We sell charcoal grills and their accessories, and our customers want one rack that roasts a large bird or joint and also cooks ribs.
Please design a roasting rack that does both jobs.

1. It holds a chicken, a joint or a turkey of up to 14 kg raw, keeps it from rolling, and lets hot air reach it from all sides. The cradle stays at least 15 mm above the surface it stands on.
2. It also holds five slabs of ribs on edge, each up to 40 mm thick, with no loose parts to add.
3. It stands on a flat pan floor or on our smallest grate, which is round, 457 mm across and made of parallel bars. Leave at least 20 mm free all round for air. Height is at most 120 mm, to leave room under the lid.
4. Two gloved hands carry it, loaded, to and from the grill. Each hand needs a grip with 100 mm of straight length and 30 mm of finger room beside it. A cooked bird weighs about a quarter less than a raw one.
5. Standing or carried with its full load, it takes no lasting bend of more than 1 mm.
6. It rocks by no more than 2 mm on a flat surface, in every position in which it is used.
7. Roasting is at about 200 °C, with spells at 350 °C. It meets fat, salt, scouring and the dishwasher. It touches food, so nothing may flake, rust or trap dirt, and no end may be sharp.
8. It weighs less than 1.2 kg.
9. We expect to sell 10,000 a year. It is a mid-priced accessory: cost matters, but it must last for years.

The designer's answer:

**What the bird and the cook ask of it**

1. **Load cases.** A 14 kg bird weighs 137 N. It is carried in raw and cold, stands at about 200 °C, and is lifted out hot at about 103 N. Lifting is the worst case, because the hands pull beyond the ends of the load. I assume that a long bird rests evenly on all the cross wires, and also check a short, heavy one on the middle two.

**One cradle for a bird and for ribs**

2. **A shallow V of open wire that works either way up.** Upright, its slopes centre the bird. Turned over, the V becomes a ridge about 80 mm high, and slabs stand on edge between the wires. A flat rack would let the bird roll and give the slabs nothing to lean on. Two hinged grids would do both jobs, but the hinges would trap fat and carry the hot load.

3. **No wire along the bottom of the V.** One there would help the rails in bending, but once the rack is turned over it would close every gap from above. The two top rails therefore carry the lengthwise bending alone.

4. **Plan size.** The frame is 300 x 278 mm between centre lines. With the handles, the rack fits in a circle about 408 mm across, which leaves 24 mm all round on the grate.

5. **Slope of 26° a side.** At 30° the V would be 12 mm deeper, taken either from the air gap below or from the room under the lid.

6. **Four cross wires at 56 mm pitch.** The three inner gaps are 56 − 6 = 50 mm clear. Five wires would leave the end gaps too narrow for a 40 mm slab, or just wide enough in a longer frame, as item 11 shows.

**Rails that span from grip to grip**

7. **Frame of 8 mm wire.** With the load even on four wires, each wire end puts 17.1 N on a rail, and each grip lifts each rail with 34.25 N at 191.2 mm from the middle.
   - Moment at mid-rail: 34.25 × 191.2 − 17.1 × (84 + 28) = 4,630 N·mm.
   - Stress: 4,630 / 50.3 mm³ = 92 MPa. It is as high at the welds 28 mm from the middle, which soften the wire to a yield of about 205 MPa.
   - A short raw bird on two wires brings those welds to 34.25 × (191.2 − 28) / 50.3 = 111 MPa, or 167 MPa with a jerk of 1.5 times the load. Lifted hot, it gives 83 MPa against about 145 for softened wire at 200 °C.
   - In 6.5 mm wire the short bird would give 5,590 / 27.0 = 207 MPa raw and 155 MPa hot, both past yield.

8. **Cross wires of 6 mm.** A short bird on two wires puts 137 / 2 = 68.5 N on each. At the wire's middle that gives 68.5 × 278 / 4 / 21.2 = 225 MPa, in unwelded wire that yields at 380 MPa. Using 8 mm wire throughout would bring the rack to about 1.5 kg.

**Foot and grip in one loop**

9. **One closed loop at each end.** It has a wide foot bar, two legs that draw together as they rise, two shoulders that step outward and a grip. Separate feet and handles would mean more pieces, more joints and more free ends. Both loops are the same piece, one turned half round.
   - The foot bars bear out to 120 mm either side of the middle, while the rails are at 139 mm. Tipping even the empty rack takes 10.4 × 120 / (139 − 120) = 66 N on a rail.
   - A foot bar no wider than the grip would bear only to 52 mm, and 6 N on a rail would tip the rack.
   - The foot is 262 mm wide overall, so it can still be lowered between the rails, which are 270 mm apart.

10. **Room for the glove.** At the grip the loop is 120 mm wide between centre lines, which leaves 104 mm of straight grip. The 47 mm shoulder and a 10° outward lean put the grip's inner face 34 mm beyond the frame's end. A 42 mm shoulder would leave about 29 mm.

11. **The lean costs rib space.** It brings the foot bars inboard, to 132 mm from the middle, and when the rack is turned over they narrow the way into the end gaps. With wires 28 and 84 mm either side of the middle, these gaps are 132 − 84 − 6 = 42 mm. Five wires at 50 mm pitch would leave 26 mm. Upright legs would make that 37 mm, still short of 40, and would bring the shoulders within 1 mm of the frame's ends. Five wires at 46 mm pitch would take the slabs in a longer frame. The foot bars would lie 92 + 6 + 40 = 138 mm from the middle, and the frame's ends 18.3 mm beyond them, which makes it 2 × (138 + 18.3) = 313 mm long. But the gaps would then be exactly 40 mm and the air round the frame's corners 20 mm, with nothing to spare on either for thicker ribs or a wire out of true. Four wires leave gaps of 50 mm under a small bird, but five slabs come first.

12. **Grips below the rails.** The tops of the rails lie 103.7 mm above the foot plane, and those of the grips 31 mm lower. Turned over, the rack stands on its rails alone, with that much finger room under the grips; level with the rails, they would have none. The instructions say to lay the rails across the grate's bars, as they could drop between them.

**A surface that survives fat and scouring**

13. **Bare 304 stainless, bright drawn, 1/8 hard.** Enamel chips and plating wears through under scouring. The slightly hard wire gives reserve wherever no weld has softened it. Electropolishing after the last weld removes heat tint.

**Making 10,000 a year**

14. **CNC wire forming for all three shapes.** The volume suits a programmed former with no press tools.
   - The frame has six bends at 12 mm centre-line radius, so one setting serves them all.
   - Each cross wire has one bend and each handle six, all at 8 mm radius.
   - The 47 mm shoulder keeps 31 mm straight between its bends for the tool.

15. **Butt-welded loops.** Frame and handles close end to end by resistance welding, dressed flush; an overlap would hold dirt. The frame's seam is in a straight end arm, off the heavily loaded rails. Each handle's seam is in the foot bar, away from the grip.

16. **Resistance welds at the eight rail crossings.** They need no filler and suit round wires that touch at a point. Each cross wire runs 4 mm past the crossing. After a 1 mm chamfer, 3 mm of full round wire remains beyond the weld's centre, enough for a weld 4.5 mm across.

17. **TIG at the four legs.** Lifting puts 34.25 × 48.2 = 1,650 N·mm on each joint. That is 184 MPa in a weld 4.5 mm across, but 78 MPa in one filled to 6 mm.

**Bought parts:** none. The stock is 6 mm and 8 mm wire, with 308L filler.

**Order of assembly**

1. Form the frame and two handles, butt weld each and dress the seams.
2. Cut, chamfer and bend four cross wires.
3. Lay the cross wires in a V fixture and lower the frame onto their ends.
4. Weld the eight crossings from the middle outward. The fixture allows for about 1 mm of set-down.
5. Lower each handle inside its frame end, with feet in one plane and the grips' tops 31 mm below the rails'. Weld the legs.
6. True the rack both ways up, then electropolish, rinse and dry.

**Check against the brief**

| Need | Verdict |
|---|---|
| Holds the bird without rolling | V centres it; grip lengthwise to be tested |
| Cradle 15 mm clear | Met: 22 mm under the cross wires |
| Five slabs of 40 mm | Met: three gaps of 50 mm and two end gaps of 42 mm |
| 457 mm grate, 20 mm free | 24 mm free, but **missed** unless the foot bars lie across the grate's bars; the same holds for the rails of the turned rack |
| Height 120 mm | Met: 103.7 mm |
| Grip 100 mm, finger room 30 mm | Met: 104 mm and 34 mm; turned over, there are also 31 mm under the grips |
| Lasting bend under 1 mm | To be tested. The stresses worked out above stay below yield cold, as do the rails' at 200 °C. Not shown for the cross wires when hot, nor for any wire at 350 °C: the yields there must be set against the loads before release, and any wire that falls short made thicker |
| Rocking under 2 mm | Level by design; to be tested after welding |
| Heat, food and cleaning | Suited by material and finish; to be tested. Ends are chamfered |
| Under 1.2 kg | Met: 134 cm³ × 7.9 g/cm³ = 1.06 kg |
| 10,000 a year, mid-priced | Processes suit the volume; not costed, which is still to be done. Lasting for years isn't shown either: repeated roasting, scouring and dishwashing are to be tested |

**Weak spots**

- **Grate direction.** The instructions say to lay the foot bars across the grate's bars. Laid parallel, they can drop between them. They must also bow outward to span the bars either way, by an amount to be worked out from the bar spacing. The turned rack's rails can drop between the bars in the same way, and bowed foot bars don't help there. The rails need a shape or feet of their own that span the bars, still to be worked out so that they clear the slabs and the grips.
- **Hot grips.** They are bare steel and need gloves.
- **Butt seams.** The cut lengths include no allowance for the weld's upset. A loop may close a few millimetres short and need truing, which can't restore the length. The upset must be measured on trial welds and added to the cut lengths.

The model that follows still lacks the bowed foot bars and the remedy for the rails. Both hold up its release, because a hot roast or a load of ribs could fall.

design.py (build123d, millimetres) builds the pieces and their assembly, and ends with product, the parts list, where each made piece names the folder of its shop programs. Its other words: bodies: what moves as one, the first standing still; joins: how the copies of a body hold; order: each copy with the way it comes from, and how far; carries: the load of its use; yearly: how many are made in a year; spec: the ratings, loads, sizes and flows of such a product.

FILE: design.py
"""V-shaped roasting and rib rack, welded from stainless steel wire."""
from math import cos, hypot, radians, sin, tan

from build123d import *


# Wire; sizes run to its centre line
WIRE_D = 6  # cross wires and handles
BEND_R = 8
FRAME_D = 8  # heavier, as the two rails alone span from grip to grip
FRAME_BEND_R = 12
WELD_CENTRES = (FRAME_D + WIRE_D) / 2 - 0.04  # crossed wires touch, without their weld's set-down or bead

# Frame
FRAME_LENGTH = 300
FRAME_WIDTH = 278
SLOPE = 26  # of each arm of the V
SEAM_Y = 30  # dressed butt weld in an end arm, between apex and leg, where the load is least

# Cross wires
CROSS_WIRES = 4
PITCH = 56  # leaves room for a 40 mm slab between the last wire and the foot bar too
STUB = 4  # past the crossing with the rail at all eight ends, so that the whole weld lies on round wire
END_CHAMFER = 1

# Handles
FOOT_WIDTH = 280  # between the corners of its path; its bends leave 240 bearing on the surface
GRIP_WIDTH = 120
LEG = 76  # from foot bar to shoulder, square to both
SHOULDER = 47
GRIP_DROP = 31  # from the rails' tops to the grips', as finger room when the rack is turned over
LEAN = 10

slope, lean = radians(SLOPE), radians(LEAN)
FOOT_Z = WIRE_D / 2
GRIP_Z = FOOT_Z - SHOULDER * sin(lean) + LEG * cos(lean)
RAIL_Z = GRIP_Z + GRIP_DROP + (WIRE_D - FRAME_D) / 2  # turned over, the rack stands on the rails alone
V_DEPTH = FRAME_WIDTH / 2 * tan(slope)
APEX_Z = RAIL_Z - V_DEPTH
CROSS_Z = APEX_Z - WELD_CENTRES / cos(slope)  # the cross wires hang under the rails
CROSS_ARM = FRAME_WIDTH / 2 / cos(slope) + WELD_CENTRES * tan(slope) + STUB

# Each leg bears on the inboard side of an arm of the frame's end
LEG_SPLAY = (FOOT_WIDTH - GRIP_WIDTH) / 2 / LEG
LEG_CLIMB = cos(lean) + LEG_SPLAY * tan(slope)  # how fast the leg nears the arm above it
CROSSING = (APEX_Z + FOOT_WIDTH / 2 * tan(slope) - FOOT_Z) / LEG_CLIMB  # from the foot bar, measured as LEG is
LEG_INSET = WELD_CENTRES * hypot(1, sin(lean) / cos(slope) / LEG_CLIMB)
FOOT_X = FRAME_LENGTH / 2 - LEG_INSET - CROSSING * sin(lean)

# The wires' paths from end to end, through the corners of their bends
FRAME_END = [(FRAME_WIDTH / 2, V_DEPTH), (0, 0), (-FRAME_WIDTH / 2, V_DEPTH)]
FRAME_SEAM = (FRAME_LENGTH / 2, SEAM_Y, SEAM_Y * tan(slope))
FRAME_PATH = [
    FRAME_SEAM,
    (FRAME_LENGTH / 2, *FRAME_END[0]),
    *[(-FRAME_LENGTH / 2, y, z) for y, z in FRAME_END],
    *[(FRAME_LENGTH / 2, y, z) for y, z in reversed(FRAME_END[1:])],
    FRAME_SEAM,
]

CROSS_WIRE_PATH = [(0, way * CROSS_ARM * cos(slope), abs(way) * CROSS_ARM * sin(slope)) for way in (-1, 0, 1)]

HANDLE_SIDE = [(0, FOOT_WIDTH / 2, 0), (0, GRIP_WIDTH / 2, LEG), (SHOULDER, GRIP_WIDTH / 2, LEG)]
HANDLE_SEAM = (0, 0, 0)  # dressed butt weld in the middle of the foot bar
HANDLE_PATH = [
    HANDLE_SEAM,
    *HANDLE_SIDE,
    *[(x, -y, z) for x, y, z in reversed(HANDLE_SIDE)],
    HANDLE_SEAM,
]


def bent_wire(path, diameter, bend_radius):
    """Round wire along a path with rounded corners. A path that returns to its seam gives a closed loop."""
    closed = path[0] == path[-1]
    with BuildPart() as wire:
        with BuildLine() as centre:
            FilletPolyline(path[1:-1] if closed else path, radius=bend_radius, close=closed)
        with BuildSketch(Plane(centre.line @ 0, z_dir=centre.line % 0)):
            Circle(diameter / 2)
        sweep()
    return wire.part


def make_frame():
    """Two rails along X and two V ends; the origin lies midway between the apexes."""
    return bent_wire(FRAME_PATH, FRAME_D, FRAME_BEND_R)


def make_cross_wire():
    """A V with blunted ends; the origin is its apex."""
    with BuildPart() as cross_wire:
        add(bent_wire(CROSS_WIRE_PATH, WIRE_D, BEND_R))
        chamfer(cross_wire.faces().filter_by(GeomType.PLANE).edges(), END_CHAMFER)
    return cross_wire.part


def make_handle():
    """Wide foot bar, legs that draw together, shoulders and grip; the origin is the middle of the foot bar."""
    return bent_wire(HANDLE_PATH, WIRE_D, BEND_R)


if __name__ == "__main__":
    frame, cross_wire, handle = make_frame(), make_cross_wire(), make_handle()
    handle_place = Location((FOOT_X, 0, FOOT_Z), (0, LEAN, 0))
    assembly = Compound(children=[
        Location((0, 0, APEX_Z)) * frame,  # Frame-1
        *[Location((0, 0, CROSS_Z)) * place * cross_wire for place in GridLocations(PITCH, 0, CROSS_WIRES, 1)],  # Cross wire
        handle_place * handle,  # Handle-1
        Rot(Z=180) * handle_place * handle,  # Handle-2
    ])

MATERIAL = "stainless steel 304"  # bright-drawn wire, 1/8 hard, yield 380 MPa (205 where a weld softens it)
STAINLESS = {"material": MATERIAL, "finish": "polished stainless steel"}  # electropolished after welding
ROAST_N = 137  # a turkey of 14 kg
cross_wires = [f"Cross wire-{n + 1}" for n in range(CROSS_WIRES)]
handles = ["Handle-1", "Handle-2"]
GRIP_X = FOOT_X + SHOULDER * cos(lean) + LEG * sin(lean)

product = {
    "name": "Roasting rack",
    "yearly": 10000,
    "pieces": {
        "Frame": {"folder": "frame", **STAINLESS},
        "Cross wire": {"folder": "cross_wire", **STAINLESS},
        "Handle": {"folder": "handle", **STAINLESS},
    },
    "bodies": {"rack": ["Frame-1", *cross_wires, *handles]},
    # Two welds to each copy, where it crosses the frame: resistance welds 4.5 across (1 of set-down) at the cross wires,
    # TIG with 308L at the handles' legs, filled all round to 6 across.
    # Frame and handles are also each closed on themselves by a resistance butt weld;
    # they are drawn as unbroken wire, and cut so that the ends meet, without length for the upset
    "joins": [[copy, "Frame-1", "weld"] for copy in cross_wires + handles],
    "order": [
        {"put": cross_wires},  # into the welding fixture, which holds them until the frame is on
        {"put": ["Frame-1"], "from": [0, 0, 1], "travel": 100},
        {"put": handles, "from": [0, 0, 1], "travel": 110},
    ],
    "carries": [{"on": cross_wires, "newtons": ROAST_N}],
    "spec": {
        "size": [388, 293, None],
        # Lifted by both grips with the roast in it; the bare grips get as hot as the grill and need gloves
        "loads": [{"on": copy, "newtons": ROAST_N / 2, "way": [0, 0, 1], "at": [side * GRIP_X, 0, GRIP_Z]}
                  for copy, side in zip(handles, (1, -1))],
    },
}
